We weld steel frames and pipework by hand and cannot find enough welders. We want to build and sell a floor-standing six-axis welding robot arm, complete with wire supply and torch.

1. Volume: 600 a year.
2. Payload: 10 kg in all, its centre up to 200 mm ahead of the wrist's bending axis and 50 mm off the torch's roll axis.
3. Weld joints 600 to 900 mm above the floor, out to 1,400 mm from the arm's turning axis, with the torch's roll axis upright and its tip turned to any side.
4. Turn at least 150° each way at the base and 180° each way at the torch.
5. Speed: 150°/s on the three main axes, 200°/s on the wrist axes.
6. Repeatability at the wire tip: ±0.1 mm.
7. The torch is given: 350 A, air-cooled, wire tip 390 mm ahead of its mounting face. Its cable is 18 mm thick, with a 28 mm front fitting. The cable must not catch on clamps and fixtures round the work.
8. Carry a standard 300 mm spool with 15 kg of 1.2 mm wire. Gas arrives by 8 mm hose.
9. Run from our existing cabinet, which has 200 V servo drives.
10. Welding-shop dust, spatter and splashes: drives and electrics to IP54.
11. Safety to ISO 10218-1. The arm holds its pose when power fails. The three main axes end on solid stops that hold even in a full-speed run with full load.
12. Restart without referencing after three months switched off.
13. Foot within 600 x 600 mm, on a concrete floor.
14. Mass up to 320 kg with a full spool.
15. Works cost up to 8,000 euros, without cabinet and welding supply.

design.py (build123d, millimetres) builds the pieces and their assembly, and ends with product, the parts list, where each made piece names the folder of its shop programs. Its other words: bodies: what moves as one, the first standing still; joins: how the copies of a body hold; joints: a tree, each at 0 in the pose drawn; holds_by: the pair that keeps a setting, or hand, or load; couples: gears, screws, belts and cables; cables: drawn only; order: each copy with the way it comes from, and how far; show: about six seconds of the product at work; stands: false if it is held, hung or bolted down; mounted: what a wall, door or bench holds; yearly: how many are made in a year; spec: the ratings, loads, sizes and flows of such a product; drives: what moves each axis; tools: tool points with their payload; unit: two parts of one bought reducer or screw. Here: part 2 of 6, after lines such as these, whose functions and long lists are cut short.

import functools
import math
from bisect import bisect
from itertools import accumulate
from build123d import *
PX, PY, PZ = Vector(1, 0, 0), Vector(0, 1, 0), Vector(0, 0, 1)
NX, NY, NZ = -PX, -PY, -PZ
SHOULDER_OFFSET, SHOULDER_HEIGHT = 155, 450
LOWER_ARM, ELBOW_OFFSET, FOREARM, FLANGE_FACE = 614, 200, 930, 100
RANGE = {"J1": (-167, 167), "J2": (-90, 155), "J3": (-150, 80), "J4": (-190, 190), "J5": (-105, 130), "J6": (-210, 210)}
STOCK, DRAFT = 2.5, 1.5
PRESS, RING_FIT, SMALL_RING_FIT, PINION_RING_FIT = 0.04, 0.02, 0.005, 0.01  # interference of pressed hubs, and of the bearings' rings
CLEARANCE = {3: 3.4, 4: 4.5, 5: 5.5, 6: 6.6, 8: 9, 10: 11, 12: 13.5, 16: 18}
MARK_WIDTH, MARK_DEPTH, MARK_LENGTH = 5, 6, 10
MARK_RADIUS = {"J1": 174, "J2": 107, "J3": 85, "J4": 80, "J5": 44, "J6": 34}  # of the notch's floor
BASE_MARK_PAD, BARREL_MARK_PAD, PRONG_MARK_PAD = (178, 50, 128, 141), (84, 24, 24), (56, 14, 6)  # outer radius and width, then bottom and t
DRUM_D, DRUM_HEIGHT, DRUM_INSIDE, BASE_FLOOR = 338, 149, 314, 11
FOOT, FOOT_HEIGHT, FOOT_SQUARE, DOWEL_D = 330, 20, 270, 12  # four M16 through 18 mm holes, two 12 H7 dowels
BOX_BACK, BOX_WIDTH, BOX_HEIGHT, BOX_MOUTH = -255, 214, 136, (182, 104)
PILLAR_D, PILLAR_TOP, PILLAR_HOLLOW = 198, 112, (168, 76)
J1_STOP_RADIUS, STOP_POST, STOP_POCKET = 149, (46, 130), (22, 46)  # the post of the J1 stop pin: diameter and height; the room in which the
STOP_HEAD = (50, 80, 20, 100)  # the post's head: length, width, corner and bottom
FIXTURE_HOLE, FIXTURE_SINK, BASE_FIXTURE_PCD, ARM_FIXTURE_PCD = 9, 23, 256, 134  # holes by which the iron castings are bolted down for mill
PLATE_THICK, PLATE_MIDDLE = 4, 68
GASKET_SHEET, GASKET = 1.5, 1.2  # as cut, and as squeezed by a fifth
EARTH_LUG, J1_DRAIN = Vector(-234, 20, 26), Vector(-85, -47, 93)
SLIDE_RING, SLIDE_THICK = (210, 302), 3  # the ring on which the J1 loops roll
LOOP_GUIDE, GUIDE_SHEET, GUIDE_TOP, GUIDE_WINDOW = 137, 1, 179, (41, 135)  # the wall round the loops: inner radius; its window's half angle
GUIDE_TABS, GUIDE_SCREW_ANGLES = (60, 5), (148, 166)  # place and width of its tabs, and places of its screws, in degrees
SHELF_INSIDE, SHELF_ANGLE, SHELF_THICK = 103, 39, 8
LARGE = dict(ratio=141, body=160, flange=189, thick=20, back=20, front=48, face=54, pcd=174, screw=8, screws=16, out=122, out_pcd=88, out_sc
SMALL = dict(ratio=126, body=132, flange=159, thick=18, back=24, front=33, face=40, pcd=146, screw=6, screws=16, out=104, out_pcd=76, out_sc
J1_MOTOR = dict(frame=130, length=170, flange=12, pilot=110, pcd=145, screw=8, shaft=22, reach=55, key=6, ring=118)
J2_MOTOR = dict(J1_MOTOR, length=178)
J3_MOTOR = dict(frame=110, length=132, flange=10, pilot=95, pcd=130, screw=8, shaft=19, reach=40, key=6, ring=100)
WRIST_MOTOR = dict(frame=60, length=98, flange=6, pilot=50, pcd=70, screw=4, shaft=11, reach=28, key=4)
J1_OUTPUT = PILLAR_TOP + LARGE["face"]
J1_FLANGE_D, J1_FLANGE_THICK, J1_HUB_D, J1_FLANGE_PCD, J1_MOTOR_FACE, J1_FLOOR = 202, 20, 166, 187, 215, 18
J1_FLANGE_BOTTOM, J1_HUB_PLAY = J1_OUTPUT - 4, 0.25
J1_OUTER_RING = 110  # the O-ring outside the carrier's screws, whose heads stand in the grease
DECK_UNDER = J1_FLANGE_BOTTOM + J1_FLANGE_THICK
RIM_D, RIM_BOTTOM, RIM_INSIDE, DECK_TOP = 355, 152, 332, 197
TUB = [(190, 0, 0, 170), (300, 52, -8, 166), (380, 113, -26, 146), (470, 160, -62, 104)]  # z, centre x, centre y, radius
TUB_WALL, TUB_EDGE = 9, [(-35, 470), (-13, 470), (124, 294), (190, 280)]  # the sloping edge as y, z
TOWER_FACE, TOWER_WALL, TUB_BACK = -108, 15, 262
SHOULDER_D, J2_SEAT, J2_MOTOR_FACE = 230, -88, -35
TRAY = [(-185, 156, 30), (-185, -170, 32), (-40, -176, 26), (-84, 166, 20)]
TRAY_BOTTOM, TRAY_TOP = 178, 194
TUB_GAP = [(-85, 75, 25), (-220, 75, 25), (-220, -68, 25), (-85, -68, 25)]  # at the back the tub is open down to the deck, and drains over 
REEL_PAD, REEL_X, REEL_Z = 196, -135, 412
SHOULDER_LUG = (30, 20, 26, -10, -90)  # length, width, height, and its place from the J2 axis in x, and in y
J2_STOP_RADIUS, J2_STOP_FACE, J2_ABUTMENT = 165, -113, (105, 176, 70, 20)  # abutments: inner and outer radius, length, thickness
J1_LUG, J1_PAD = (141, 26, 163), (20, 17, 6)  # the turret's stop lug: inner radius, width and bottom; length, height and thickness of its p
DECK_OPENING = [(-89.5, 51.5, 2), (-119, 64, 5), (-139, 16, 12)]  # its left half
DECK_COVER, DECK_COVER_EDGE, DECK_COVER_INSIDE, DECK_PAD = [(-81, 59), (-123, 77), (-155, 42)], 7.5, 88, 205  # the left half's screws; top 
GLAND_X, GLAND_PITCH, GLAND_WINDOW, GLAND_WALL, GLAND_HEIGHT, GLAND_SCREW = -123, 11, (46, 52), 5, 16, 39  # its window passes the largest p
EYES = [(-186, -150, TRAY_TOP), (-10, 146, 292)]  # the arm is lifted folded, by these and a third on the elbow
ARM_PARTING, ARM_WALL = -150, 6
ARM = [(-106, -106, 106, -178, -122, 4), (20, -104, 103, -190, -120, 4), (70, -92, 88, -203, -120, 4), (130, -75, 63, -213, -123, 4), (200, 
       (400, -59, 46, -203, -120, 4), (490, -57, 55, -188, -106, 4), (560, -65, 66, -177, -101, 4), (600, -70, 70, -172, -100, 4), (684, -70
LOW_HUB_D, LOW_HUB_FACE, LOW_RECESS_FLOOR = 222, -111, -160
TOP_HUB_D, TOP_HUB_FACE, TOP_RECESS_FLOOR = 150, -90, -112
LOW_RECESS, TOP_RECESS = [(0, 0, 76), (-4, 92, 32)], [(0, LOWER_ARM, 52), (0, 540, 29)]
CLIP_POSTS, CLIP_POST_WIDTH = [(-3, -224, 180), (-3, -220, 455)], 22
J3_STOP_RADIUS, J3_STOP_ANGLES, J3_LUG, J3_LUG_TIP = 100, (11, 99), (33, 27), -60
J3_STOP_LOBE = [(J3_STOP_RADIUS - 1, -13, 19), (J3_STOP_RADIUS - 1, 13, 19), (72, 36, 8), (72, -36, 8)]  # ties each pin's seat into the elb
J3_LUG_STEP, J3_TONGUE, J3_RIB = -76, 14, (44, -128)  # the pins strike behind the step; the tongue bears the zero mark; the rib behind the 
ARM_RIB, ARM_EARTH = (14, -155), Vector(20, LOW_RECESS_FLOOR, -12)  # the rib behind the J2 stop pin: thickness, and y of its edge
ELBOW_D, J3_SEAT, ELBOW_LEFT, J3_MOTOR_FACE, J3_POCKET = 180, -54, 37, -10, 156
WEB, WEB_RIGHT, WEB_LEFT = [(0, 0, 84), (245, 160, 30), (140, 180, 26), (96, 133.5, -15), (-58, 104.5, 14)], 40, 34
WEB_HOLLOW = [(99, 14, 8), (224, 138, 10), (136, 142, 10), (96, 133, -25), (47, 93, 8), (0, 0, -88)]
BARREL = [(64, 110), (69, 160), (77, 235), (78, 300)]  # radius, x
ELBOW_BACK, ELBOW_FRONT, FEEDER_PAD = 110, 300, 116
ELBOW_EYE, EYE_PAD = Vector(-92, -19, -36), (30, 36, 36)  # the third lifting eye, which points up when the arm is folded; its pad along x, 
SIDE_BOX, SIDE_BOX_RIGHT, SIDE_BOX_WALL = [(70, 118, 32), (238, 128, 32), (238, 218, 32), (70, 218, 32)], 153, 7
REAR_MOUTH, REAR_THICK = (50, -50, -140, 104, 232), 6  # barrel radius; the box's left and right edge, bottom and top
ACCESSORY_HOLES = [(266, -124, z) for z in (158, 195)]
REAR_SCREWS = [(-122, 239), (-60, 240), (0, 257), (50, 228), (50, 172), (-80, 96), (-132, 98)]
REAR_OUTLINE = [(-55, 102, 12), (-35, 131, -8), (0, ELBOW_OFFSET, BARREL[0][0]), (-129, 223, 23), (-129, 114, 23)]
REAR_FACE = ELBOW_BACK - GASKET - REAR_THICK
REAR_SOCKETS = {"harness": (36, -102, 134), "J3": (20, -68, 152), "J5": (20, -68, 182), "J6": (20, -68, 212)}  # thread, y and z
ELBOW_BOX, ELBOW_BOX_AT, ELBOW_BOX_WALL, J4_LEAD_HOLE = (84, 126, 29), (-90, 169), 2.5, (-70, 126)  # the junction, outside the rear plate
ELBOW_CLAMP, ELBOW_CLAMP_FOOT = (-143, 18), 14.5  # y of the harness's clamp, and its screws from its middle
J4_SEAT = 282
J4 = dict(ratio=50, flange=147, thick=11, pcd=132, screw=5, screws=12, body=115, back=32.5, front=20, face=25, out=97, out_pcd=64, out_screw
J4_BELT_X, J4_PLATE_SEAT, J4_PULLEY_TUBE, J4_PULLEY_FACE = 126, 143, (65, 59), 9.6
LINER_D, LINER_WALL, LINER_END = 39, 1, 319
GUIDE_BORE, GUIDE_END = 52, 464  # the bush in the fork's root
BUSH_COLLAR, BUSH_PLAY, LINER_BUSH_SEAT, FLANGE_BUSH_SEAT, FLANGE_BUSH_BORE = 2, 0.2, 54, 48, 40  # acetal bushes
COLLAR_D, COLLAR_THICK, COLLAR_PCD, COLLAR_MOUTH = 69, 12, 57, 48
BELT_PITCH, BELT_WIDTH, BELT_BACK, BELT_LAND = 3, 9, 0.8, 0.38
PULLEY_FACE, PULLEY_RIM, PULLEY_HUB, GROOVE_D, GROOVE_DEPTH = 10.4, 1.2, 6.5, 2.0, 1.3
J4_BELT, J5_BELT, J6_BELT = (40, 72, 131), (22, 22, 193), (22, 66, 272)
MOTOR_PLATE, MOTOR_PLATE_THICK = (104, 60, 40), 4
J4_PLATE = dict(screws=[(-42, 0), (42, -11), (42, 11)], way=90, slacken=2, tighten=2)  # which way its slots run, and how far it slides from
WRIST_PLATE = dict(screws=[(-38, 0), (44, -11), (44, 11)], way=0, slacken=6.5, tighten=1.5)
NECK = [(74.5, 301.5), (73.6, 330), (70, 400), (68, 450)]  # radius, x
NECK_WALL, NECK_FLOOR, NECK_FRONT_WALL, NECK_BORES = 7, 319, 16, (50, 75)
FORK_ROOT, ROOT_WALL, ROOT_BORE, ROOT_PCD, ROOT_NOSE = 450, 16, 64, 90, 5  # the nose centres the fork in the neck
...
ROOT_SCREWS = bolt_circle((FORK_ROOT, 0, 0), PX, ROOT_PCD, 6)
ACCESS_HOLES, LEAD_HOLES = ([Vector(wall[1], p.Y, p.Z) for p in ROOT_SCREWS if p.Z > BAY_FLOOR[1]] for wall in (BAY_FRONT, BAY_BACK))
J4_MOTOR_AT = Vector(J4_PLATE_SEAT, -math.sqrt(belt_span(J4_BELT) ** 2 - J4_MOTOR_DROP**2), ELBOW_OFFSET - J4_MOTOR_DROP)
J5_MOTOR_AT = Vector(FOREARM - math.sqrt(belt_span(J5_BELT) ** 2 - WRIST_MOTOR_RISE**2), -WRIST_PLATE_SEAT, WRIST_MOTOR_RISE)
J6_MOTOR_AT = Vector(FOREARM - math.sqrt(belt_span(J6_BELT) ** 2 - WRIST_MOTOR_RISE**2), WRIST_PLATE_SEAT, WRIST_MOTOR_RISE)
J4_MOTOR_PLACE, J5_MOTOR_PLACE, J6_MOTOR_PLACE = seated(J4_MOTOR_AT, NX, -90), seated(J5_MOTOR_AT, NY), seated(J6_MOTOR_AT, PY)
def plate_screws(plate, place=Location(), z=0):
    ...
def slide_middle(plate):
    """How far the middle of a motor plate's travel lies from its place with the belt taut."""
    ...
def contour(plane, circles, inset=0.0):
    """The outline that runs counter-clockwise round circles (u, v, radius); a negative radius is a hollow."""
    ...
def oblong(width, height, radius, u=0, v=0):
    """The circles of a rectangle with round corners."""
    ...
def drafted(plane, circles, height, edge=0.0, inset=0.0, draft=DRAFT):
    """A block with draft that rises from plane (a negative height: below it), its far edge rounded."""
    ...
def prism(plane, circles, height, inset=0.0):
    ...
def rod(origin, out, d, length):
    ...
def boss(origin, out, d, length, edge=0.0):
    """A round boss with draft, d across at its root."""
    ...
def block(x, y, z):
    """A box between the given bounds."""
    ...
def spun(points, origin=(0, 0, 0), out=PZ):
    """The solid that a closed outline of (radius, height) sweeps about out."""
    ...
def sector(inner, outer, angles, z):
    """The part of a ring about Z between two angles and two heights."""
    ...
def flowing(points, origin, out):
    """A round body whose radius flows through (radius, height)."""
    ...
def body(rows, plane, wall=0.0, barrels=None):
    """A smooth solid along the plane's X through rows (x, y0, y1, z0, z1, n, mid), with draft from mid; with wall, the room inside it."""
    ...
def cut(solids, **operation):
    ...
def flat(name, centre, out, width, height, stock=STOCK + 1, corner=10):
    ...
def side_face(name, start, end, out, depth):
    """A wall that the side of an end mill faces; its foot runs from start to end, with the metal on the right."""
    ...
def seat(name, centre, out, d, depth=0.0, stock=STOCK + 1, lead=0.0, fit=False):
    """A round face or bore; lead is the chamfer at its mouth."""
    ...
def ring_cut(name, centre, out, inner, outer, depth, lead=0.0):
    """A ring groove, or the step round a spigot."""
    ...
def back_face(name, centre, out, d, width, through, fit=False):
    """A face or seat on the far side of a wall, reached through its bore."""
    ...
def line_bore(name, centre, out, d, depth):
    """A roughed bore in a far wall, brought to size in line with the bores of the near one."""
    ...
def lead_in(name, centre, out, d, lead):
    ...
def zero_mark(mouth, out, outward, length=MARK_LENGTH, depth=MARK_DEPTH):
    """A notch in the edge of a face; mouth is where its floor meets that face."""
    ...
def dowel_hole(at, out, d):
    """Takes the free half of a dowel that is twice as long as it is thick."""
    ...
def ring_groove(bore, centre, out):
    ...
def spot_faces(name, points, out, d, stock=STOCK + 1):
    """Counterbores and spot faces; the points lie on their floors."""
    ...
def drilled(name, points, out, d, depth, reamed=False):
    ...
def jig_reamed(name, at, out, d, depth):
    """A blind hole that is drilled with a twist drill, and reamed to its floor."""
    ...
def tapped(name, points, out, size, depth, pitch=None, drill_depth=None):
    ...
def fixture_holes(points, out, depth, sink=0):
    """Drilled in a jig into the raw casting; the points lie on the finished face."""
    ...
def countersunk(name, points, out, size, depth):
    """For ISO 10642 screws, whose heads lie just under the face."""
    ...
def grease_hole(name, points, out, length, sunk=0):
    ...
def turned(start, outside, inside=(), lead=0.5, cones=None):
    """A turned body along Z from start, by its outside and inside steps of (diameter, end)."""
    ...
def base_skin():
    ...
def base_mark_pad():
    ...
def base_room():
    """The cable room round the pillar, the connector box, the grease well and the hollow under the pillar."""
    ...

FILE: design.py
def make_base():
    with BuildPart() as base:
        add([base_skin(), base_mark_pad()])
        add(base_room(), mode=Mode.SUBTRACT)
        fixture_holes(BASE_FIXTURE, NZ, BASE_FLOOR + 1, FIXTURE_SINK)
        flat("mounting face", (-45, 0, 0), NZ, 480, 390)
        drilled("foot holes", FOOT_SCREWS, NZ, CLEARANCE[16], FOOT_HEIGHT + 4)
        drilled("dowel holes", FOOT_DOWELS, NZ, DOWEL_D, 14, reamed=True)
        seat("rim", (0, 0, DRUM_HEIGHT), PZ, DRUM_D + 4)
        seat("reducer face", (0, 0, PILLAR_TOP), PZ, PILLAR_D + 4)
        seat("reducer pilot", (0, 0, PILLAR_TOP), PZ, LARGE["body"], LARGE["back"] + 1, lead=1)
        tapped("reducer screws", case_screws(LARGE, (0, 0, PILLAR_TOP), PZ), PZ, LARGE["screw"], 18)
        flat("room for the stop pin", J1_STOP, PZ, *STOP_POCKET, DRUM_HEIGHT - J1_STOP.Z + 1)
        drilled("J1 stop pin", [J1_STOP], PZ, STOP_PIN[0], J1_PIN[0], reamed=True)
        tapped("shelf screws", SHELF_SCREWS, PZ, 5, 11)
        spot_faces("foot washers", shifted(FOOT_SCREWS, PZ * FOOT_HEIGHT), PZ, 32)
        zero_mark((MARK_RADIUS["J1"], 0, BASE_MARK_PAD[3]), PZ, PX)
        flat("plate face", (BOX_BACK, 0, PLATE_MIDDLE), NX, 270, 190)
        tapped("plate screws", BOX_SCREWS, NX, 5, 10)
        spot_faces("earth lug", [EARTH_LUG], NX, 18)
        tapped("earth lug", [EARTH_LUG], NX, 5, 12)
        tapped("loop clamps", shifted(LOOP_CLAMP_SCREWS, NZ * BASE_FLOOR), NZ, 5, BASE_FLOOR + 2)
        grease_hole("grease drain", [J1_DRAIN], NX, 30)
    return base.part


def make_slide_ring():
    """Keeps the J1 loops off the raw floor of the base; their clamps hold it down. It is open at the back, to pass the stop pin's post."""
    angle, width = GUIDE_TABS
    with BuildPart() as slide:
        with BuildSketch():
            Circle(SLIDE_RING[1] / 2)
            Circle(SLIDE_RING[0] / 2, mode=Mode.SUBTRACT)
            Rectangle(SLIDE_RING[1], STOP_HEAD[1] + 6, align=(Align.MAX, Align.CENTER), mode=Mode.SUBTRACT)
            with Locations([(p.X, p.Y) for p in LOOP_CLAMP_SCREWS]):
                Circle(CLEARANCE[5] / 2, mode=Mode.SUBTRACT)
            with PolarLocations(LOOP_GUIDE + GUIDE_SHEET / 2, 2, -angle, 2 * angle, endpoint=True):  # for the guide's tabs
                SlotCenterToCenter(math.radians(width) * LOOP_GUIDE, SLIDE_THICK, rotation=90, mode=Mode.SUBTRACT)
        extrude(amount=SLIDE_THICK)
    return slide.part


def guide_fields():
    """The loop guide's wall, the band over its window, and its tabs: angles and heights."""
    (window, sill), (angle, width) = GUIDE_WINDOW, GUIDE_TABS
    tabs = [((side * angle - width / 2, side * angle + width / 2), (BASE_FLOOR + 0.5, LOOP_FLOOR)) for side in (1, -1)]
    return [((window - 180, 180 - window), (LOOP_FLOOR, sill)), ((-179, 179), (sill, GUIDE_TOP)), *tabs]


def make_loop_guide():
    """A smooth, greased wall that holds the J1 loops on their circle, away from the raw drum and from the stop."""
    with BuildPart() as guide:
        add([sector(LOOP_GUIDE, LOOP_GUIDE + GUIDE_SHEET, *field) for field in guide_fields()])
        add([rod(p - out, out, CLEARANCE[4], 3 * GUIDE_SHEET) for p, out in GUIDE_SCREWS], mode=Mode.SUBTRACT)
    return guide.part


def make_loop_shelf():
    """Carries the upper legs of the loops across the back, where no bend travels; they then span 200 mm at most."""
    with BuildPart() as shelf:
        add(sector(SHELF_INSIDE, LOOP_GUIDE, (180 - SHELF_ANGLE, 180 + SHELF_ANGLE), (DRUM_HEIGHT, DRUM_HEIGHT + SHELF_THICK)))
        fillet(shelf.edges().filter_by(Axis.Z), 8)
        countersunk("shelf screws", shifted(SHELF_SCREWS, PZ * SHELF_THICK), PZ, 5, SHELF_THICK + 1)
        for p, out in GUIDE_SCREWS:
            tapped("guide screw", [p], out, 4, 11)
    return shelf.part


def on_plate(y, z, x=0.0):
    """A place on the connector plate's outer face, looking backward."""
    return Vector(BOX_BACK - GASKET - PLATE_THICK + x, y, z)


MAIN_PLUG_SCREWS = [p for plug in (MAIN_CONNECTOR, SIGNAL_CONNECTOR) for p in corners(on_plate(*plug["at"]), NX, *plug["screws"])]
BOARD_POSTS = corners(on_plate(*BOARD_AT), NX, *BOARD_HOLES)


def make_connector_plate():
    plane = face(on_plate(0, 0), PX)
    with BuildPart() as plate:
        with BuildSketch(plane):
            with Locations((0, PLATE_MIDDLE)):
                RectangleRounded(BOX_WIDTH - 2, BOX_HEIGHT - 4, 6)
            for plug in (MAIN_CONNECTOR, SIGNAL_CONNECTOR):
                with Locations(plug["at"]):
                    RectangleRounded(*plug["cutout"], 3, mode=Mode.SUBTRACT)
            for points, d in (([on_plate(*WELD_SOCKET)], 24.5), ([on_plate(*GAS_PORT), on_plate(*GREASE_PORT)], 16.5), (BOX_SCREWS, CLEARANCE[5]), (BOARD_POSTS, 4.2), ([on_plate(*BATTERY_AT)], CELL_HOLDER[0] + 0.5)):
                with Locations([(p.Y, p.Z) for p in points]):
                    Circle(d / 2, mode=Mode.SUBTRACT)
        extrude(amount=PLATE_THICK)
        tapped("plug housings", MAIN_PLUG_SCREWS, NX, 4, PLATE_THICK + 2)
    return plate.part


def make_connector_gasket():
    with BuildPart() as gasket:
        with BuildSketch():
            RectangleRounded(BOX_WIDTH - 2, BOX_HEIGHT - 4, 6)
            RectangleRounded(*BOX_MOUTH, 8, mode=Mode.SUBTRACT)
            with Locations([(p.Y, p.Z - PLATE_MIDDLE) for p in BOX_SCREWS]):
                Circle(CLEARANCE[5] / 2, mode=Mode.SUBTRACT)
        extrude(amount=GASKET_SHEET)
    return gasket.part


def make_battery_board():
    """Fuse, blocking diode, hold-up capacitor and outlets for the six absolute encoders."""
    with BuildPart() as board:
        with BuildSketch():
            RectangleRounded(*BOARD[:2], BOARD_CORNER)
            with GridLocations(*BOARD_HOLES, 2, 2):
                Circle(1.6, mode=Mode.SUBTRACT)
        extrude(amount=BOARD[2])
    return board.part


# ---------------------------------------------------------------- turret


def make_j1_motor_flange():
    floor = J1_OUTPUT + J1_FLOOR
    with BuildPart() as flange:
        turned(J1_FLANGE_BOTTOM, [(J1_FLANGE_D, DECK_UNDER), (J1_HUB_D - J1_HUB_PLAY, J1_MOTOR_FACE)], [(LARGE["out"], J1_OUTPUT), (60, floor), (J1_MOTOR["pilot"], J1_MOTOR_FACE)], 1)
        ring_groove(J1_MOTOR["ring"], (0, 0, J1_MOTOR_FACE), PZ)
        ring_groove(J1_OUTER_RING, (0, 0, J1_OUTPUT), NZ)
        tapped("motor screws", motor_screws(J1_MOTOR, (0, 0, J1_MOTOR_FACE), PZ, 0), PZ, J1_MOTOR["screw"], 16)
        drilled("carrier screws", output_screws(LARGE, (0, 0, J1_OUTPUT), PZ), NZ, CLEARANCE[LARGE["out_screw"]], J1_FLOOR + 1)
        drilled("turret screws", shifted(DECK_SCREWS, NZ * J1_FLANGE_THICK), NZ, CLEARANCE[8], J1_FLANGE_THICK + 1)
        jig_reamed("carrier dowel", output_dowel(LARGE, (0, 0, J1_OUTPUT), PZ), NZ, LARGE["dowel"][0], LARGE["dowel"][0] + 1)
        jig_reamed("turret dowel", DECK_DOWEL, PZ, 8, 8)
        grease_hole("grease plug", [J1_PLUG], J1_PLUG_WAY, 30, sunk=2)
    return flange.part


def tub(inset=0.0, rows=TUB):
    return Solid.make_loft([Wire.make_circle(r - inset, Plane((x, y, z), x_dir=NY, z_dir=PZ)) for z, x, y, r in rows])


def deck_opening():
    """The J1 lines rise through it, and the loop clamps' screws are reached through it."""
    return [*DECK_OPENING, *((x, -y, r) for x, y, r in DECK_OPENING[::-1]), (0, 0, -J1_FLANGE_D / 2)]


def deck_cover():
    return [*((p.X, p.Y, DECK_COVER_EDGE) for p in DECK_COVER_SCREWS), (0, 0, -DECK_COVER_INSIDE)]


def j2_abutment(limit, side):
    """The block that the arm's stop pin meets squarely, beyond the lower (-1) or the upper (1) end of J2's range."""
    inner, outer, length, thick = J2_ABUTMENT
    outline = oblong(length, outer - inner, 4, side * (BUFFER_D + length) / 2, (inner + outer) / 2)
    return Pos(on_j2(TOWER_FACE)) * Rot(0, limit + side * OVERTRAVEL, 0) * prism(Plane.XZ, outline, -thick)


@functools.cache
def turret_casting():
    side = Plane.YZ.offset(-300)
    with BuildPart() as room:
        add(tub(TUB_WALL))
        add(block((-300, 400), (TOWER_FACE + TOWER_WALL, 300), (0, 600)), mode=Mode.INTERSECT)
        add(prism(Plane.XY.offset(TUB_BACK), [(72, 20, 25), (30, 95, 25), (-220, 190, 25), (-220, -68, 25), (30, -68, 25), (72, -18, 25)], 300))  # open at the back, over the J1 motor
        add(prism(Plane.XY.offset(TUB[0][0] - 1), TUB_GAP, TUB_BACK))
    with BuildPart() as blend:  # the tower sweeps out into the deck
        add(block((-200, 200), (TOWER_FACE - 44, TOWER_FACE + 4), (DECK_TOP - 6, DECK_TOP + 44)))
        add(rod((-200, TOWER_FACE - 45, DECK_TOP + 44), PX, 89, 400), mode=Mode.SUBTRACT)
        add(tub(1), mode=Mode.INTERSECT)
    with BuildPart() as casting:
        add(tub())
        with BuildSketch(side):
            Polygon((TOWER_FACE, 180), (190, 180), *TUB_EDGE[::-1], (TOWER_FACE, TUB_EDGE[0][1]), align=None)
        extrude(amount=700, mode=Mode.INTERSECT)
        add(boss(Vector(EYES[1]) + PZ * STOCK - PZ * 44, PZ, 32, 44, 2))
        add(room.part, mode=Mode.SUBTRACT)
        add(boss(Vector(EYES[1]) + PZ * STOCK - PZ * 40, PZ, 30, 40, 2))
        add(blend.part)
        add(boss((0, 0, RIM_BOTTOM - STOCK), PZ, RIM_D + 1, DECK_TOP - RIM_BOTTOM + STOCK, 11))  # deck and rim
        add(drafted(Plane.XY.offset(TRAY_BOTTOM), TRAY, TRAY_TOP - TRAY_BOTTOM + STOCK, 3).cut(rod((0, 0, 150), PZ, RIM_D - 30, 100)))
        add(drafted(face((REEL_X, REEL_PAD + STOCK, 228), NY), oblong(118, 80, 12), 26, draft=-DRAFT))  # pad for the reel bracket
        add(prism(Plane.XY.offset(DECK_TOP - 4), oblong(14, 90, 5, REEL_X + 35, 140), 58))  # its rib
        r, y0, y1 = SHOULDER_D / 2, -TOWER_FACE + STOCK, -J2_MOTOR_FACE - STOCK
        add(spun([(0, y0), (r - 1, y0), (r + 1, 60), (r - 6, 50), (r - 22, y1), (0, y1)], on_j2(0), NY))  # shoulder housing
        length, width, height, x, y = SHOULDER_LUG
        add(drafted(Plane.XY.offset(SHOULDER_HEIGHT + r - 8), oblong(length, width, 5, SHOULDER_OFFSET + x, y), height + 8, 3))
        add([j2_abutment(limit, side) for limit, side in zip(RANGE["J2"], (-1, 1))])
        # cored hollows
        add(spun([(0, y0 + 1), (LARGE["flange"] / 2 - 1, y0 + 1), (LARGE["flange"] / 2 - 1, -J2_SEAT + STOCK), (LARGE["body"] / 2 - STOCK, -J2_SEAT + STOCK), (LARGE["body"] / 2 - STOCK, -J2_SEAT - LARGE["back"] - 4),
                  (J2_MOTOR["pilot"] / 2 - STOCK, -J2_SEAT - LARGE["back"] - 4), (J2_MOTOR["pilot"] / 2 - STOCK, y1 - 1), (0, y1 - 1)], on_j2(0), NY), mode=Mode.SUBTRACT)
        add(spun([(0, 140), (RIM_INSIDE / 2 + 1, 140), (RIM_INSIDE / 2 - 1, DECK_UNDER - 3), (RIM_INSIDE / 2 - 6, DECK_UNDER + 2), (LOOP_GUIDE + 1, DECK_UNDER + 2), (LOOP_GUIDE - 3, DECK_UNDER - STOCK),
                  (J1_HUB_D / 2 - STOCK, DECK_UNDER - STOCK), (J1_HUB_D / 2 - STOCK, 210), (0, 210)]), mode=Mode.SUBTRACT)
        inner, width, bottom = J1_LUG
        add(prism(Plane.XY.offset(bottom), oblong(RIM_INSIDE / 2 + 5 - inner, width, 2, (RIM_INSIDE / 2 + 5 + inner) / 2), DECK_UNDER + 4 - bottom))  # J1 stop lug, tied to deck and rim
        add(prism(Plane.XY.offset(DECK_TOP - 6), deck_cover(), DECK_PAD + STOCK - DECK_TOP + 6))  # the raised pad of the deck cover
        add(prism(Plane.XY.offset(DECK_UNDER - 10), deck_opening(), DECK_PAD - DECK_UNDER + 20), mode=Mode.SUBTRACT)
    return casting.part


def make_turret():
    with BuildPart() as turret:
        add(turret_casting())
        seat("rim", (0, 0, RIM_BOTTOM), NZ, RIM_D + 6)
        seat("flange face, and track of the loops", (0, 0, DECK_UNDER), NZ, 2 * LOOP_GUIDE + 4)
        seat("flange pilot", (0, 0, DECK_UNDER), NZ, J1_HUB_D, DECK_TOP - DECK_UNDER + 1, lead=1)
        tapped("flange screws", DECK_SCREWS, NZ, 8, DECK_TOP - DECK_UNDER + 3)
        dowel_hole(DECK_DOWEL, NZ, 8)
        zero_mark((MARK_RADIUS["J1"], 0, RIM_BOTTOM), NZ, PX)
        seat("shoulder face", on_j2(TOWER_FACE), NY, SHOULDER_D + 3)
        seat("reducer face", on_j2(TOWER_FACE), NY, LARGE["flange"] + 3, J2_SEAT - TOWER_FACE)
        seat("reducer pilot", on_j2(J2_SEAT), NY, LARGE["body"], LARGE["back"] + 1, lead=1)
        seat("motor pilot", on_j2(J2_SEAT + LARGE["back"]), NY, J2_MOTOR["pilot"], J2_MOTOR_FACE - J2_SEAT - LARGE["back"] + STOCK + 1, stock=0, fit=True)
        tapped("reducer screws", case_screws(LARGE, on_j2(J2_SEAT), NY), NY, LARGE["screw"], 18)
        zero_mark(on_j2(TOWER_FACE) + PX * MARK_RADIUS["J2"], NY, PX, MARK_LENGTH + 2)
        flat("motor face", on_j2(J2_MOTOR_FACE), PY, J2_MOTOR["frame"] + 6, J2_MOTOR["frame"] + 6)
        ring_groove(J2_MOTOR["ring"], on_j2(J2_MOTOR_FACE), PY)
        tapped("motor screws", motor_screws(J2_MOTOR, on_j2(J2_MOTOR_FACE), PY), PY, J2_MOTOR["screw"], 16)
        flat("reel pad", (REEL_X, REEL_PAD, 228), PY, 150, 104)
        tapped("reel bracket", REEL_SCREWS, PY, 8, 16)
        spot_faces("eye bolts", EYES, PZ, 34)
        tapped("eye bolts", EYES, PZ, 10, 20)
        flat("connector block", TURRET_BLOCK, PZ, JUNCTION[0] + 2, JUNCTION[1] + 2 * JUNCTION_EAR + 4, corner=6)
        tapped("connector block", TURRET_BLOCK_SCREWS, PZ, 5, 11)
        spot_faces("grease plug", [J2_PLUG], PZ, 16, 14)
        grease_hole("grease plug", [J2_PLUG], PZ, 52)
        flat("deck cover, back", (-133, 0, DECK_PAD), PZ, 66, 174)
        flat("deck cover, front", (-90, 0, DECK_PAD), PZ, 40, 156, corner=5)
        tapped("deck cover", DECK_COVER_SCREWS, PZ, 5, 10)
    return turret.part


def make_deck_cover():
    """Shuts the deck's opening; the loops' moving clamps hang from it."""
    with BuildPart() as cover:
        with BuildSketch(Plane.XY.offset(DECK_PAD + GASKET)):
            add(contour(Plane.XY, deck_cover()))
            with Locations((GLAND_X, 0)):
                RectangleRounded(*GLAND_WINDOW, 3, mode=Mode.SUBTRACT)
            for points, size in ((DECK_COVER_SCREWS, 5), (DECK_CLAMP_SCREWS, 4)):
                with Locations([(p.X, p.Y) for p in points]):
                    Circle(CLEARANCE[size] / 2, mode=Mode.SUBTRACT)
        extrude(amount=PLATE_THICK)
        tapped("gland screws", GLAND_SCREWS, PZ, 5, PLATE_THICK + 2)
    return cover.part


def make_deck_gasket():
    with BuildPart() as gasket:
        with BuildSketch():
            add(contour(Plane.XY, deck_cover()))
            add(contour(Plane.XY, deck_opening()), mode=Mode.SUBTRACT)
            with Locations([(p.X, p.Y) for p in DECK_COVER_SCREWS]):
                Circle(CLEARANCE[5] / 2, mode=Mode.SUBTRACT)
        extrude(amount=GASKET_SHEET)
    return gasket.part


def bent_strip(line, thickness, radius, plane, width):
    """A strip of sheet whose inner face follows line, which turns to the left at each corner."""
    points = [Vector(p) for p in line]
    ways = [(b - a).normalized() for a, b in zip(points, points[1:])]
    outs = [Vector(w.Y, -w.X) * thickness for w in ways]
    outer = [points[0] + outs[0], *(p + a + b for p, a, b in zip(points[1:], outs, outs[1:])), points[-1] + outs[-1]]
    with BuildSketch() as strip:
        Polygon(*[tuple(p)[:2] for p in outer + points[::-1]], align=None)
        for bends, r in ((points[1:-1], radius), (outer[1:-1], radius + thickness)):
            fillet([v for v in strip.vertices() if any((Vector(v) - p).length < 0.01 for p in bends)], r)
    return Solid.extrude(plane * strip.face(), plane.z_dir * width)


def on_hood(u, y, w):
    return (REEL_HOOD * Pos(u, y, w)).position


def reel_upright():
    """The corners of the reel bracket's upright, as z and x; the first two lie just under the bend."""
    top = [on_hood(side * REEL_WIDTH / 2, 0, -3 * REEL_SHEET) for side in (-1, 1)]
    return [*((p.Z, p.X) for p in top), *((REEL_BOTTOM, REEL_X + side * REEL_WIDTH / 2) for side in (1, -1))]


def make_reel_bracket():
    inside = REEL_PAD + REEL_SHEET
    with BuildPart() as bracket:
        add(REEL_HOOD * bent_strip([(REEL_REACH, -REEL_SHEET), (inside, -REEL_SHEET), (inside, -3 * REEL_SHEET)], REEL_SHEET, REEL_SHEET, Plane.YZ.offset(-REEL_WIDTH / 2), REEL_WIDTH))
        with BuildSketch(Plane((0, REEL_PAD, 0), PZ, PY)):
            Polygon(*reel_upright(), align=None)
        extrude(amount=REEL_SHEET)
        fillet([e for e in bracket.edges() if abs(e.length - REEL_SHEET) < 0.01 and (e.center().Y > REEL_REACH - 1 or e.center().Z < REEL_BOTTOM + 1)], REEL_CORNER)
        add([rod(p, PY, CLEARANCE[8], REEL_SHEET) for p in REEL_SCREWS], mode=Mode.SUBTRACT)
        add(rod((REEL_X, REEL_PAD, REEL_Z), PY, CLEARANCE[12], REEL_SHEET), mode=Mode.SUBTRACT)
        add(REEL_HOOD * rod((*CONDUIT, 0), NZ, CONDUIT_HOLE, REEL_SHEET), mode=Mode.SUBTRACT)
    return bracket.part


# ---------------------------------------------------------------- lower arm

ALONG_ARM = Plane((0, 0, 0), x_dir=PZ, z_dir=PY)
ARM_ROWS = [(*row, ARM_PARTING) for row in ARM]


@functools.cache
def lower_arm_skin():
    with BuildPart() as skin:
        add(body(ARM_ROWS, ALONG_ARM, barrels=(ARM[0][2], ARM[-1][2])))
        for z, d, top, edge in ((0, LOW_HUB_D, LOW_HUB_FACE, 9), (LOWER_ARM, TOP_HUB_D, TOP_HUB_FACE, 6)):
            add(boss((0, ARM_PARTING, z), PY, d + 2, top + STOCK - ARM_PARTING))
            add(boss((0, ARM_PARTING, z), NY, d + 2, edge + 3, edge))
        lug = face((0, -125, LOWER_ARM - J3_STOP_RADIUS), PY)
        add([drafted(lug, oblong(*J3_LUG, 6), J3_LUG_STEP + 125, 3), drafted(lug, oblong(J3_TONGUE + 3, J3_LUG[1] - 2, 4), J3_LUG_TIP + 125, 2)])  # J3 stop lug
        add(Solid.make_loft([contour(lug.offset(z), oblong(J3_LUG[0] + grow, J3_LUG[1] + grow, 6 + grow / 2)).outer_wire() for z, grow in ((14, 22), (27, -3))], ruled=True))  # its root
        add(boss((0, ARM_PARTING, J2_STOP_RADIUS), PY, STOP_BOSS + 2, J2_STOP_FACE + STOCK - ARM_PARTING))
        add([drafted(face((x, -170, z), NY), [(side * CLIP_REACH, 0, CLIP_POST_WIDTH / 2) for side in (1, -1)], -170 - y, 1) for x, y, z in CLIP_POSTS])
    return skin.part


@functools.cache
def lower_arm_room():
    """The cable way through the arm, and the recess at each end in which its screws lie."""
    with BuildPart() as room:
        add(body([(102, -83, 75, -208, -121, 4, ARM_PARTING), *ARM_ROWS[3:8], (548, -63, 64, -179, -102, 4, ARM_PARTING)], ALONG_ARM, ARM_WALL))
        thick, edge = ARM_RIB
        add([rod((0, edge, J2_STOP_RADIUS), PY, STOP_BOSS - 2, 50), block((-90, 90), (edge, J2_STOP_FACE), (J2_STOP_RADIUS - thick / 2, J2_STOP_RADIUS + thick / 2))], mode=Mode.SUBTRACT)
        for circles, floor in ((LOW_RECESS, LOW_RECESS_FLOOR), (TOP_RECESS, TOP_RECESS_FLOOR)):
            add(drafted(Plane.XZ.offset(240), circles, -(240 + floor - STOCK), 8, inset=-3))
        thick, edge = J3_RIB
        add(prism(Plane.YZ.offset(-90), oblong(40, thick, 8, edge + 20, LOWER_ARM - J3_STOP_RADIUS), 180), mode=Mode.SUBTRACT)
    return room.part

def make_lower_arm():
    low_face, top_face = J2_SEAT - LARGE["face"], J3_SEAT - SMALL["face"]
    with BuildPart() as arm:
        add(lower_arm_skin())
        add(lower_arm_room(), mode=Mode.SUBTRACT)
        add(lower_arm_hollow(), mode=Mode.SUBTRACT)
        fixture_holes(ARM_FIXTURE, NY, low_face - LOW_RECESS_FLOOR + 8)
        fixture_holes(ARM_TOP_FIXTURE, PY, TOP_HUB_FACE - TOP_RECESS_FLOOR + 6)
        seat("J2 hub", (0, LOW_HUB_FACE, 0), PY, LOW_HUB_D + 4)
        seat("room for the case screws", (0, LOW_HUB_FACE, 0), PY, LARGE["flange"] + 5, 8)
        seat("J2 carrier pilot", (0, low_face + 4, 0), PY, LARGE["out"], 4, stock=0.5, lead=1)
        seat("room for the case", (0, low_face + 4, 0), PY, LARGE["body"] + 5, stock=22)
        drilled("J2 carrier screws", output_screws(LARGE, (0, low_face, 0), NY), PY, CLEARANCE[LARGE["out_screw"]], low_face - LOW_RECESS_FLOOR + 3)
        jig_reamed("J2 dowel", output_dowel(LARGE, (0, low_face, 0), NY), PY, LARGE["dowel"][0], LARGE["dowel"][0] + 1)
        zero_mark((MARK_RADIUS["J2"], LOW_HUB_FACE, 0), PY, PX)
        seat("J2 buffer", J2_STOP, PY, STOP_BOSS + 4)
        jig_reamed("J2 stop pin", J2_STOP, PY, STOP_PIN[0], STOP_DEPTH)
        seat("J3 hub", (0, TOP_HUB_FACE, LOWER_ARM), PY, TOP_HUB_D + 4)
        seat("J3 carrier pilot", (0, TOP_HUB_FACE, LOWER_ARM), PY, SMALL["out"], TOP_HUB_FACE - top_face, lead=1)
        drilled("J3 carrier screws", output_screws(SMALL, (0, top_face, LOWER_ARM), NY), PY, CLEARANCE[SMALL["out_screw"]], top_face - TOP_RECESS_FLOOR + 3)
        jig_reamed("J3 dowel", output_dowel(SMALL, (0, top_face, LOWER_ARM), NY), PY, SMALL["dowel"][0], SMALL["dowel"][0] + 1)
        zero_mark((0, J3_LUG_TIP, LOWER_ARM - MARK_RADIUS["J3"]), PY, NZ, J3_LUG[1] + 3, MARK_DEPTH / 2)
        for z, floor, d in ((0, LOW_RECESS_FLOOR, 112), (LOWER_ARM, TOP_RECESS_FLOOR, 92)):
            seat("screw face", (0, floor, z), NY, d, stock=STOCK + 3)
            grease_hole("grease plug", [(0, floor, z)], NY, 20)
        tapped("clip posts", CLIP_SCREWS, NY, 6, 12)
        tapped("harness clamps", CLAMP_SCREWS, NY, 6, 13)
        tapped("earth screw", [ARM_EARTH], NY, 5, 11)
    return arm.part


def lower_arm_hollow():
    """The cast hollow of the lower hub, which takes the front of the J2 reducer."""
    return boss((0, LOW_HUB_FACE + STOCK + 0.5, 0), NY, LARGE["body"] - 1, LOW_HUB_FACE - J2_SEAT + LARGE["face"] - 4, 3)


# ---------------------------------------------------------------- elbow


@functools.cache
def elbow_skin():
    with BuildPart() as skin:
        add(drafted(Plane.XZ, SIDE_BOX, SIDE_BOX_RIGHT, 22, draft=1.2))
        add(block((0, ELBOW_BACK - STOCK), (-200, 0), (0, 300)), mode=Mode.SUBTRACT)
        add(drafted(Plane.XZ, WEB, WEB_RIGHT, 9))
        add(drafted(Plane.XZ, WEB, -WEB_LEFT, 9))
        add(flowing([(BARREL[0][0], ELBOW_BACK - STOCK), *BARREL[1:-1], (BARREL[-1][0], ELBOW_FRONT + STOCK)], on_j4(0), PX))
        add(boss((0, 0, 0), NY, ELBOW_D + 1, -J3_SEAT + STOCK))
        add(boss((0, 0, 0), PY, ELBOW_D + 1, ELBOW_LEFT, 5))
        add([Rot(0, -a, 0) * drafted(Plane.XZ.offset(20), J3_STOP_LOBE, -20 - J3_SEAT + STOCK) for a in J3_STOP_ANGLES])
        length, height, width = EYE_PAD
        add(drafted(Plane.XZ, oblong(length, height, 6, ELBOW_EYE.X - STOCK + length / 2, ELBOW_EYE.Z), width, 3))  # pad of the lifting eye
        radius, width, length = BARREL_MARK_PAD
        add([drafted(Plane.XZ, oblong(length, 20, 3, ELBOW_FRONT + STOCK - length / 2, ELBOW_OFFSET + radius - 10), side * width / 2, 2) for side in (1, -1)])
    return skin.part


def rear_mouth():
    """The opening behind the belt room, as y and z."""
    radius, left, right, bottom, top = REAR_MOUTH
    return [(0, ELBOW_OFFSET, radius), (left, top + 6, -6), (right + 10, top - 10, 10), (right + 10, bottom + 10, 10), (left - 10, bottom + 10, 10), (left + 5, ELBOW_OFFSET - radius - 6, -5)]


@functools.cache
def elbow_room():
    """The belt room with the J4 motor's box, the hollow web, and the cored bores of J3 and J4."""
    lip, wall = ELBOW_BACK + 12, J4_SEAT - J4["back"] + 4
    with BuildPart() as room:
        add(drafted(Plane.XZ.offset(12), SIDE_BOX, SIDE_BOX_RIGHT - SIDE_BOX_WALL - 12, 15, SIDE_BOX_WALL, 1.2))
        add(block((0, lip), (-200, 0), (0, 300)), mode=Mode.SUBTRACT)
        add([block((J4_PLATE_SEAT - STOCK, J4_PLATE_SEAT + 14), (J4_MOTOR_AT.Y - 50, J4_MOTOR_AT.Y + 20), sorted((J4_MOTOR_AT.Z + side * 35, J4_MOTOR_AT.Z + side * 90))) for side in (-1, 1)], mode=Mode.SUBTRACT)
        add(prism(face((ELBOW_BACK - 20, 0, 0), PX), rear_mouth(), 33))
        add(spun([(0, lip), (56, lip), (62, 165), (69, wall - 6), (63, wall), (J4["body"] / 2 - STOCK, wall), (J4["body"] / 2 - STOCK, J4_SEAT + STOCK), (J4["flange"] / 2 - 2, J4_SEAT + STOCK),
                  (J4["flange"] / 2 - 2, ELBOW_FRONT + 20), (0, ELBOW_FRONT + 20)], on_j4(0), PX))
        add(prism(Plane.XZ.offset(-WEB_LEFT + 9), WEB_HOLLOW, WEB_LEFT + WEB_RIGHT - 20))
        add(rod(J3_STOPS[0], PY, STOP_BOSS, ELBOW_LEFT - J3_SEAT), mode=Mode.SUBTRACT)
        add(spun([(0, J3_SEAT - 20), (SMALL["body"] / 2 - STOCK, J3_SEAT - 20), (SMALL["body"] / 2 - STOCK, J3_SEAT + SMALL["back"] + 3), (J3_MOTOR["pilot"] / 2 - STOCK, J3_SEAT + SMALL["back"] + 3),
                  (J3_MOTOR["pilot"] / 2 - STOCK, J3_MOTOR_FACE + STOCK), (J3_POCKET / 2, J3_MOTOR_FACE + STOCK), (J3_POCKET / 2 + 2, ELBOW_LEFT + 20), (0, ELBOW_LEFT + 20)], out=PY))
    return room.part


def make_elbow_housing():
    with BuildPart() as elbow:
        add(elbow_skin())
        add(elbow_room(), mode=Mode.SUBTRACT)
        seat("J3 reducer face", (0, J3_SEAT, 0), NY, ELBOW_D + 2)
        seat("J3 reducer pilot", (0, J3_SEAT, 0), NY, SMALL["body"], SMALL["back"] + 1, lead=1)
        seat("J3 motor pilot", (0, J3_SEAT + SMALL["back"], 0), NY, J3_MOTOR["pilot"], J3_MOTOR_FACE - J3_SEAT - SMALL["back"] + STOCK + 1, stock=0, fit=True)
        tapped("J3 reducer screws", case_screws(SMALL, (0, J3_SEAT, 0), NY), NY, SMALL["screw"], 15)
        for p in J3_STOPS:
            seat("J3 stop lobe", p, NY, 2 * STOP_BOSS)
        drilled("J3 stop pins", J3_STOPS, NY, STOP_PIN[0], J3_PIN[0], reamed=True)
        zero_mark((0, J3_SEAT, -MARK_RADIUS["J3"]), NY, NZ)
        seat("J3 motor face", (0, J3_MOTOR_FACE, 0), PY, J3_POCKET - 6)
        ring_groove(J3_MOTOR["ring"], (0, J3_MOTOR_FACE, 0), PY)
        tapped("J3 motor screws", motor_screws(J3_MOTOR, (0, J3_MOTOR_FACE, 0), PY), PY, J3_MOTOR["screw"], 12)
        seat("front rim", on_j4(ELBOW_FRONT), PX, 2 * BARREL_MARK_PAD[0] + 6)
        zero_mark(on_j4(ELBOW_FRONT) + PZ * MARK_RADIUS["J4"], PX, PZ)
        seat("J4 reducer face", on_j4(ELBOW_FRONT), PX, J4["flange"] + 1, ELBOW_FRONT - J4_SEAT)
        seat("J4 reducer pilot", on_j4(J4_SEAT), PX, J4["body"], J4["back"] + 1, lead=1)
        tapped("J4 reducer screws", case_screws(J4, on_j4(J4_SEAT), PX), PX, J4["screw"], 12)
        side_face("rear face, box", (ELBOW_BACK, -WEB_RIGHT - 2, 75), (ELBOW_BACK, -WEB_RIGHT - 2, 265), NY, SIDE_BOX_RIGHT - WEB_RIGHT - 1)
        flat("rear face, barrel", (ELBOW_BACK, 0, 200), NX, 138, 138, corner=5)
        tapped("rear plate", [(ELBOW_BACK, y, z) for y, z in REAR_SCREWS], NX, 4, 9)
        flat("J4 motor plate", J4_MOTOR_AT, NX, 48, 110, corner=8)
        tapped("J4 motor plate", plate_screws(J4_PLATE, J4_MOTOR_PLACE), NX, 4, 9)
        spot_faces("grease plug", [J3_PLUG], NX, 16, 6)
        grease_hole("grease plug", [J3_PLUG], NX, 42)
        flat("lifting eye", ELBOW_EYE, NX, 50, 44)
        tapped("lifting eye", [ELBOW_EYE], NX, 10, 20)
        spot_faces("accessory holes", ACCESSORY_HOLES, PX, 14, 5)
        tapped("accessory holes", ACCESSORY_HOLES, PX, 5, 9)
        flat("feeder pad", (0, 0, FEEDER_PAD), PZ, 170, 120, stock=4)
        tapped("feeder bracket", PAD_SCREWS, PZ, 6, 13)
    return elbow.part


def on_rear(y, z, x=0.0):
    """A place on the outer face of the elbow's rear plate."""
    return Vector(REAR_FACE + x, y, z)


COLLAR_SCREWS = bolt_circle(on_j4(REAR_FACE), NX, COLLAR_PCD, 4, 45)
ELBOW_BOX_SCREWS = corners(on_rear(*ELBOW_BOX_AT), NX, ELBOW_BOX[0] - 12, ELBOW_BOX[1] - 12)
ELBOW_CLAMP_SCREWS = [on_rear(ELBOW_CLAMP[0], REAR_SOCKETS["harness"][2] + side * ELBOW_CLAMP[1]) for side in (1, -1)]


def make_elbow_rear_plate():
    with BuildPart() as plate:
        with BuildSketch(face(on_rear(0, 0), PX)):
            add(contour(Plane.XY, REAR_OUTLINE))
            with Locations((0, ELBOW_OFFSET)):
                Circle(LINER_D / 2 + 3.1, mode=Mode.SUBTRACT)
            with Locations(J4_LEAD_HOLE):
                Circle(LEAD_HOLE / 2, mode=Mode.SUBTRACT)
        extrude(amount=REAR_THICK)
        drilled("screw holes", [on_rear(*p) for p in REAR_SCREWS], NX, CLEARANCE[4], REAR_THICK + 1)
        tapped("liner collar", COLLAR_SCREWS, NX, 4, REAR_THICK + 2)
        tapped("junction", ELBOW_BOX_SCREWS, NX, 4, REAR_THICK + 2)
        tapped("harness clamp", ELBOW_CLAMP_SCREWS, NX, 5, REAR_THICK + 2)
    return plate.part


def make_elbow_gasket():
    with BuildPart() as gasket:
        with BuildSketch():
            add(contour(Plane.XY, REAR_OUTLINE))
            add(contour(Plane.XY, rear_mouth()), mode=Mode.SUBTRACT)
            with Locations(REAR_SCREWS):
                Circle(CLEARANCE[4] / 2, mode=Mode.SUBTRACT)
        extrude(amount=GASKET_SHEET)
    return gasket.part


def tube(d, wall, length):
    with BuildPart() as part:
        with BuildSketch():
            Circle(d / 2)
            Circle(d / 2 - wall, mode=Mode.SUBTRACT)
        extrude(amount=length)
    return part.part


def make_liner():
    """Keeps the torch cable and the wrist motors' leads off the J4 input shaft, and bears the cable's heat. It is open to the air at both ends, and shut in between the lips of its collar and its bush."""
    return tube(LINER_D, LINER_WALL, LINER_END - REAR_FACE)


def make_liner_collar():
    """Holds the liner's rear end, and leaves its whole bore free."""
    with BuildPart() as collar:
        turned(-COLLAR_THICK, [(COLLAR_D, 0), (LINER_D + 6, 10)], [(COLLAR_MOUTH, -3), (LINER_D - 2 * LINER_WALL, 0), (LINER_D - PRESS, 10)], 0.8)
        drilled("collar screws", bolt_circle((0, 0, -COLLAR_THICK), NZ, COLLAR_PCD, 4, 45), NZ, CLEARANCE[4], COLLAR_THICK + 1)
    return collar.part


def make_liner_bush():
    """Carries the liner's front end, and turns round it with the neck; it lies along z, which is J4."""
    start, end = J4_SEAT + J4["face"], LINER_END + 5
    with BuildPart() as bush:
        turned(start, [(LINER_BUSH_SEAT - BUSH_PLAY, start + BUSH_COLLAR - 0.1), (NECK_BORES[0] - BUSH_PLAY, end)], [(LINER_D + 3 * BUSH_PLAY, LINER_END + 1), (LINER_D - 2 * LINER_WALL, end)], 0.8)
    return bush.part


def make_guide_bush():
    """Keeps the torch cable and the leads off the fork's bore; every plug passes it; it lies along z, which is J4."""
    face_at = FORK_ROOT - ROOT_NOSE
    with BuildPart() as bush:
        turned(face_at - 3, [(ROOT_BORE + 5, face_at), (ROOT_BORE + 2 * PRESS, GUIDE_END)], [(GUIDE_BORE, GUIDE_END)], 1)
    return bush.part


def pulley_grooves(teeth, z, length):
    """Round-bottomed grooves for an HTD 3M belt, the first on +x."""
    floor = pitch_radius(teeth) - BELT_LAND - GROOVE_DEPTH + GROOVE_D / 2
    groove = prism(Plane.XY.offset(z), [(floor, 0, GROOVE_D / 2), (floor + 1.5, 0, GROOVE_D / 2)], length)
    return [groove.rotate(Axis.Z, 360 * k / teeth) for k in range(teeth)]


J4_PULLEY_LENGTH = J4_SEAT + J4["end"] - (J4_BELT_X - J4_PULLEY_FACE / 2)


def make_j4_pulley():
    """A long hollow pulley on the J4 reducer's input; its face lies on z = 0."""
    outside, inside = J4_PULLEY_TUBE
    with BuildPart() as pulley:
        turned(-3, [(outside, J4_PULLEY_LENGTH - J4_PULLEY_FACE), (round(2 * (pitch_radius(J4_BELT[1]) - BELT_LAND), 2), J4_PULLEY_LENGTH)], [(J4["end_d"], 0), (J4["bore"], 8), (inside, J4_PULLEY_LENGTH)], 0.3)
        drilled("input screws", bolt_circle((0, 0, 0), NZ, J4["end_pcd"], 6), NZ, CLEARANCE[4], 9)
        cut(pulley_grooves(J4_BELT[1], J4_PULLEY_LENGTH - J4_PULLEY_FACE - 0.2, J4_PULLEY_FACE + 1), kind="grooves", name="belt teeth", at=[Vector(0, 0, J4_PULLEY_LENGTH)], out=PZ, count=J4_BELT[1], d=GROOVE_D,
            floor=pitch_radius(J4_BELT[1]) - BELT_LAND - GROOVE_DEPTH, depth=J4_PULLEY_FACE + 0.2)
    return pulley.part


def motor_plate(slide):
    length, width, ear = MOTOR_PLATE
    with BuildPart() as plate:
        with BuildSketch():
            RectangleRounded(length, ear, 7)
            RectangleRounded(width, width, 4)
            Circle(WRIST_MOTOR["pilot"] / 2 + 0.2, mode=Mode.SUBTRACT)
            with Locations(shifted(plate_screws(slide), -slide_middle(slide))):  # the belt is tensioned along these slots
                SlotCenterToCenter(slide["slacken"] + slide["tighten"], CLEARANCE[4], rotation=slide["way"], mode=Mode.SUBTRACT)
        extrude(amount=MOTOR_PLATE_THICK)
        tapped("motor screws", motor_screws(WRIST_MOTOR, (0, 0, MOTOR_PLATE_THICK), PZ), PZ, WRIST_MOTOR["screw"], MOTOR_PLATE_THICK + 2)
    return plate.part


def make_j4_motor_plate():
    return motor_plate(J4_PLATE)


def make_wrist_motor_plate():
    return motor_plate(WRIST_PLATE)


def make_feeder_bracket():
    back, _, right, _, _ = FEEDER
    top = FEEDER_PAD + FEEDER_SHEET
    with BuildPart() as bracket:
        add(bent_strip([(right, top), (BRACKET_SIDE, top), (BRACKET_SIDE, top + BRACKET_FLANGE)], FEEDER_SHEET, FEEDER_SHEET, Plane.YZ.offset(back), BRACKET_FRONT - back))
        fillet([e for e in bracket.edges() if abs(e.length - FEEDER_SHEET) < 0.01], BRACKET_CORNER)
        add([rod(p, PZ, CLEARANCE[6], FEEDER_SHEET) for p in PAD_SCREWS] + [rod(p, PZ, INSULATING_BUSH[0] + BUSH_PLAY, FEEDER_SHEET) for p in FEEDER_SCREWS], mode=Mode.SUBTRACT)
    return bracket.part


def make_feeder_insulator():
    """With the bushes on its screws, it keeps the welding current out of the arm."""
    back, front, right, left, _ = FEEDER
    with BuildPart() as sheet:
        with BuildSketch():
            with Locations((back, right)):
                RectangleRounded(front - back, left - right, BRACKET_CORNER, align=Align.MIN)
            with Locations([(p.X, p.Y) for p in FEEDER_SCREWS]):
                Circle((INSULATING_BUSH[0] + BUSH_PLAY) / 2, mode=Mode.SUBTRACT)
        extrude(amount=INSULATOR)
    return sheet.part


def feeder_vents():
    return [((FEEDER[0] + FEEDER[1]) / 2 + side * 38, FEEDER_COVER_SCREWS[0].Z + row * FEEDER_VENT_STEP) for side in (-1, 1) for row in FEEDER_VENT_ROWS]


def make_feeder_cover():
    back, front, right = FEEDER[:3]
    inside, (low, high) = FEEDER_COVER_Y + COVER_SHEET, FEEDER_COVER_Z
    with BuildPart() as cover:
        add(bent_strip([(right - 1, high), (inside, high), (inside, low), (right - 1, low)], COVER_SHEET, 2 * COVER_SHEET, Plane.YZ.offset(back), front - back))
        with BuildSketch(Plane.XZ.offset(-inside)):
            with Locations(feeder_vents()):
                SlotOverall(*FEEDER_VENT)
            with Locations([(p.X, p.Z) for p in FEEDER_COVER_SCREWS]):
                Circle(CLEARANCE[4] / 2)
        extrude(amount=COVER_SHEET, mode=Mode.SUBTRACT)
    return cover.part


# ---------------------------------------------------------------- forearm


def neck_skin():
    rear, (radius, width, length) = NECK[0][1] - STOCK, BARREL_MARK_PAD
    with BuildPart() as skin:
        add(flowing([(NECK[0][0], rear), *NECK[1:-1], (NECK[-1][0], FORK_ROOT + STOCK)], (0, 0, 0), PX))
        add(drafted(face((rear, 0, radius - 10), PX), oblong(width, 20, 4), length, 2))  # pad of the zero mark
    return skin.part


def neck_room():
    rear, front = (d / 2 - STOCK for d in NECK_BORES)
    wall, inside = FORK_ROOT - NECK_FRONT_WALL, [r - NECK_WALL for r, _ in NECK]
    return spun([(0, 280), (rear, 280), (rear, NECK_FLOOR + STOCK), (inside[1] - 6, NECK_FLOOR + STOCK), (inside[1], NECK_FLOOR + 9), (inside[2], NECK[2][1]), (inside[2] - 1, wall - 6), (inside[2] - 7, wall), (front, wall), (front, 475), (0, 475)], out=PX)


def make_neck():
    rear, output = NECK[0][1], J4_SEAT + J4["face"]
    with BuildPart() as neck:
        add(neck_skin())
        add(neck_room(), mode=Mode.SUBTRACT)
        seat("rear face", (rear, 0, 0), NX, 2 * BARREL_MARK_PAD[0] + 6)
        zero_mark((rear, 0, MARK_RADIUS["J4"]), NX, PZ)
        seat("room for the reducer", (rear, 0, 0), NX, J4["body"] + 4, 1.5)
        seat("output pilot", (rear + 1.5, 0, 0), NX, J4["out"], output - rear - 1.5, stock=0.1, lead=0.5)
        seat("cable bore", (output, 0, 0), NX, NECK_BORES[0], NECK_FLOOR - output + STOCK + 1, stock=0)
        seat("collar of the bush", (output, 0, 0), NX, LINER_BUSH_SEAT, BUSH_COLLAR, stock=0)
        back_face("screw face", (NECK_FLOOR, 0, 0), NX, 78, 5, NECK_BORES[0])
        drilled("output screws", output_screws(J4, (output, 0, 0), PX), NX, CLEARANCE[J4["out_screw"]], NECK_FLOOR - output + 1)
        dowel_hole(output_dowel(J4, (output, 0, 0), PX), NX, J4["dowel"][0])
        seat("front face", (FORK_ROOT, 0, 0), PX, 2 * NECK[-1][0] + 4)
        seat("fork pilot", (FORK_ROOT, 0, 0), PX, NECK_BORES[1], NECK_FRONT_WALL + 1, lead=1)
        tapped("fork screws", ROOT_SCREWS, PX, 6, NECK_FRONT_WALL + 2)
        drilled("fork dowel", [ROOT_DOWEL], PX, 6, 6, reamed=True)
    return neck.part


ALONG_FORK = Plane((0, 0, 0), x_dir=PX, z_dir=NY)
ROOT_ROWS = [(x, low, high, -half, half, n, 0) for x, low, high, half, n in ROOT]
MOTOR_WINDOWS = shifted((J5_MOTOR_AT, J6_MOTOR_AT), slide_middle(WRIST_PLATE) + PZ * 0.5)


@functools.cache
def fork_skin():
    with BuildPart() as skin:
        add(body([(FORK_ROOT - STOCK, *ROOT_ROWS[0][1:]), *ROOT_ROWS[1:]], ALONG_FORK))
        add(rod((FORK_ROOT - ROOT_NOSE - STOCK, 0, 0), PX, NECK_BORES[1] + 2 * STOCK, 12))
        for side in (1, -1):
            add(drafted(Plane.XZ, COVER, side * (PRONG_FACE + STOCK), inset=-2.5))
        radius, width, length = PRONG_MARK_PAD
        add(drafted(Plane.XZ.offset(PRONG_INSIDE), oblong(16, width, 3, FOREARM + radius - 8), length, 1))  # pad of the zero mark
    return skin.part


@functools.cache
def fork_room():
    """The gap between the prongs, the open channel for the torch cable, and the motors' bay, which is walled off above it."""
    wall = FORK_ROOT + ROOT_WALL + STOCK
    with BuildPart() as bay:
        add(prism(Plane.XZ.offset(-BAY_HALF), COVER, 2 * BAY_HALF, 6))
        add(rod((wall, 0, 0), PX, 116, 90))
        add(block((BAY_BACK[1], BAY_FRONT[0]), (-BAY_HALF, BAY_HALF), (BAY_FLOOR[1], 200)), mode=Mode.INTERSECT)
    with BuildPart() as room:
        add(spun([(0, wall), (58, wall), (58, BAY_BACK[0]), (53, 520), (0, 520)], out=PX))
        add(block((BAY_BACK[0], 600), (-70, 70), (BAY_FLOOR[0], 100)), mode=Mode.SUBTRACT)
        add(block((wall + 20, 1010), (-PRONG_INSIDE, PRONG_INSIDE), (-10, BAY_FLOOR[0])))
        add(prism(Plane.XY.offset(-90), [(528, 0, 34), (600, -32, 20), (990, -32, 20), (990, 32, 20), (600, 32, 20)], 85))
        add(prism(Plane.XY.offset(0), oblong(1010 - BAY_FRONT[1], 2 * PRONG_INSIDE, 12, (1010 + BAY_FRONT[1]) / 2), 120))
        add(bay.part)
        add(rod((FORK_ROOT - 30, 0, 0), PX, ROOT_BORE - 6, 60))
        add([rod(p + NX * 12, PX, d, 16) for holes, d in ((ACCESS_HOLES, ACCESS_D), (LEAD_HOLES, LEAD_HOLE)) for p in holes])
        add([prism(Plane.XZ.offset(-90), oblong(*MOTOR_WINDOW, 4, p.X, p.Z), 180) for p in MOTOR_WINDOWS])
        add(rod(on_j5(-90), PY, J5["body"] - 2 * STOCK, 180))
    return room.part


def cover_screws(side, y=PRONG_FACE):
    return [Vector(x, side * y, z) for x, z in COVER_SCREWS]


def make_fork():
    with BuildPart() as fork:
        add(fork_skin())
        add(fork_room(), mode=Mode.SUBTRACT)
        seat("spigot end", (FORK_ROOT - ROOT_NOSE, 0, 0), NX, NECK_BORES[1] + 10)
        ring_cut("root face and spigot", (FORK_ROOT - ROOT_NOSE, 0, 0), NX, NECK_BORES[1] - 0.04, 146, ROOT_NOSE, 1)
        seat("cable bore", (FORK_ROOT - ROOT_NOSE, 0, 0), NX, ROOT_BORE, ROOT_NOSE + ROOT_WALL + STOCK + 1, lead=1)
        back_face("screw face", (FORK_ROOT + ROOT_WALL, 0, 0), NX, 103, 8, ROOT_BORE)
        drilled("root screws", ROOT_SCREWS, NX, CLEARANCE[6], ROOT_WALL + 1)
        dowel_hole(ROOT_DOWEL, NX, 6)
        for side, out, motor, place in ((-1, NY, J5_MOTOR_AT, J5_MOTOR_PLACE), (1, PY, J6_MOTOR_AT, J6_MOTOR_PLACE)):
            flat("cover face", (COVER_MIDDLE[0], side * PRONG_FACE, COVER_MIDDLE[1]), out, 520, 200)
            tapped("cover screws", cover_screws(side), out, 4, 9)
            flat("motor plate", motor + slide_middle(WRIST_PLATE), out, MOTOR_PLATE[0] + WRIST_PLATE["slacken"] + WRIST_PLATE["tighten"] + 2, MOTOR_PLATE[2] + 4, PRONG_FACE - WRIST_PLATE_SEAT + 0.1, 6)
            tapped("motor plate", plate_screws(WRIST_PLATE, place), out, 4, 10)
        seat("J5 reducer face", on_j5(-PRONG_FACE), NY, J5["flange"] + 1, PRONG_FACE + J5_SEAT)
        seat("J5 reducer pilot, rough", on_j5(J5_SEAT), NY, J5["body"] - 0.5, -J5_SEAT - PRONG_INSIDE + 1, stock=0.1)
        lead_in("J5 reducer pilot", on_j5(J5_SEAT), NY, J5["body"], 0.5)
        tapped("J5 reducer screws", case_screws(J5, on_j5(J5_SEAT), PY), NY, J5["screw"], -J5_SEAT - PRONG_INSIDE + 2)
        zero_mark(on_j5(-PRONG_INSIDE - PRONG_MARK_PAD[2]) + PX * (PRONG_MARK_PAD[0] - 4), NY, PX, depth=MARK_DEPTH + 0.5)
        floor = SUPPORT_AT - 0.5  # the bearing's outer ring floats; the reducer locates the wrist
        seat("support bearing", on_j5(PRONG_FACE), PY, SUPPORT_BEARING[1] + RING_FIT, PRONG_FACE - floor, lead=0.5)
        seat("trunnion seal", on_j5(floor), PY, TRUNNION_SEAL[1], floor - PRONG_INSIDE + 1, stock=0.1, lead=0.5)
        line_bore("J5 reducer pilot", on_j5(-PRONG_INSIDE), PY, J5["body"], -J5_SEAT - PRONG_INSIDE + 1)
    return fork.part
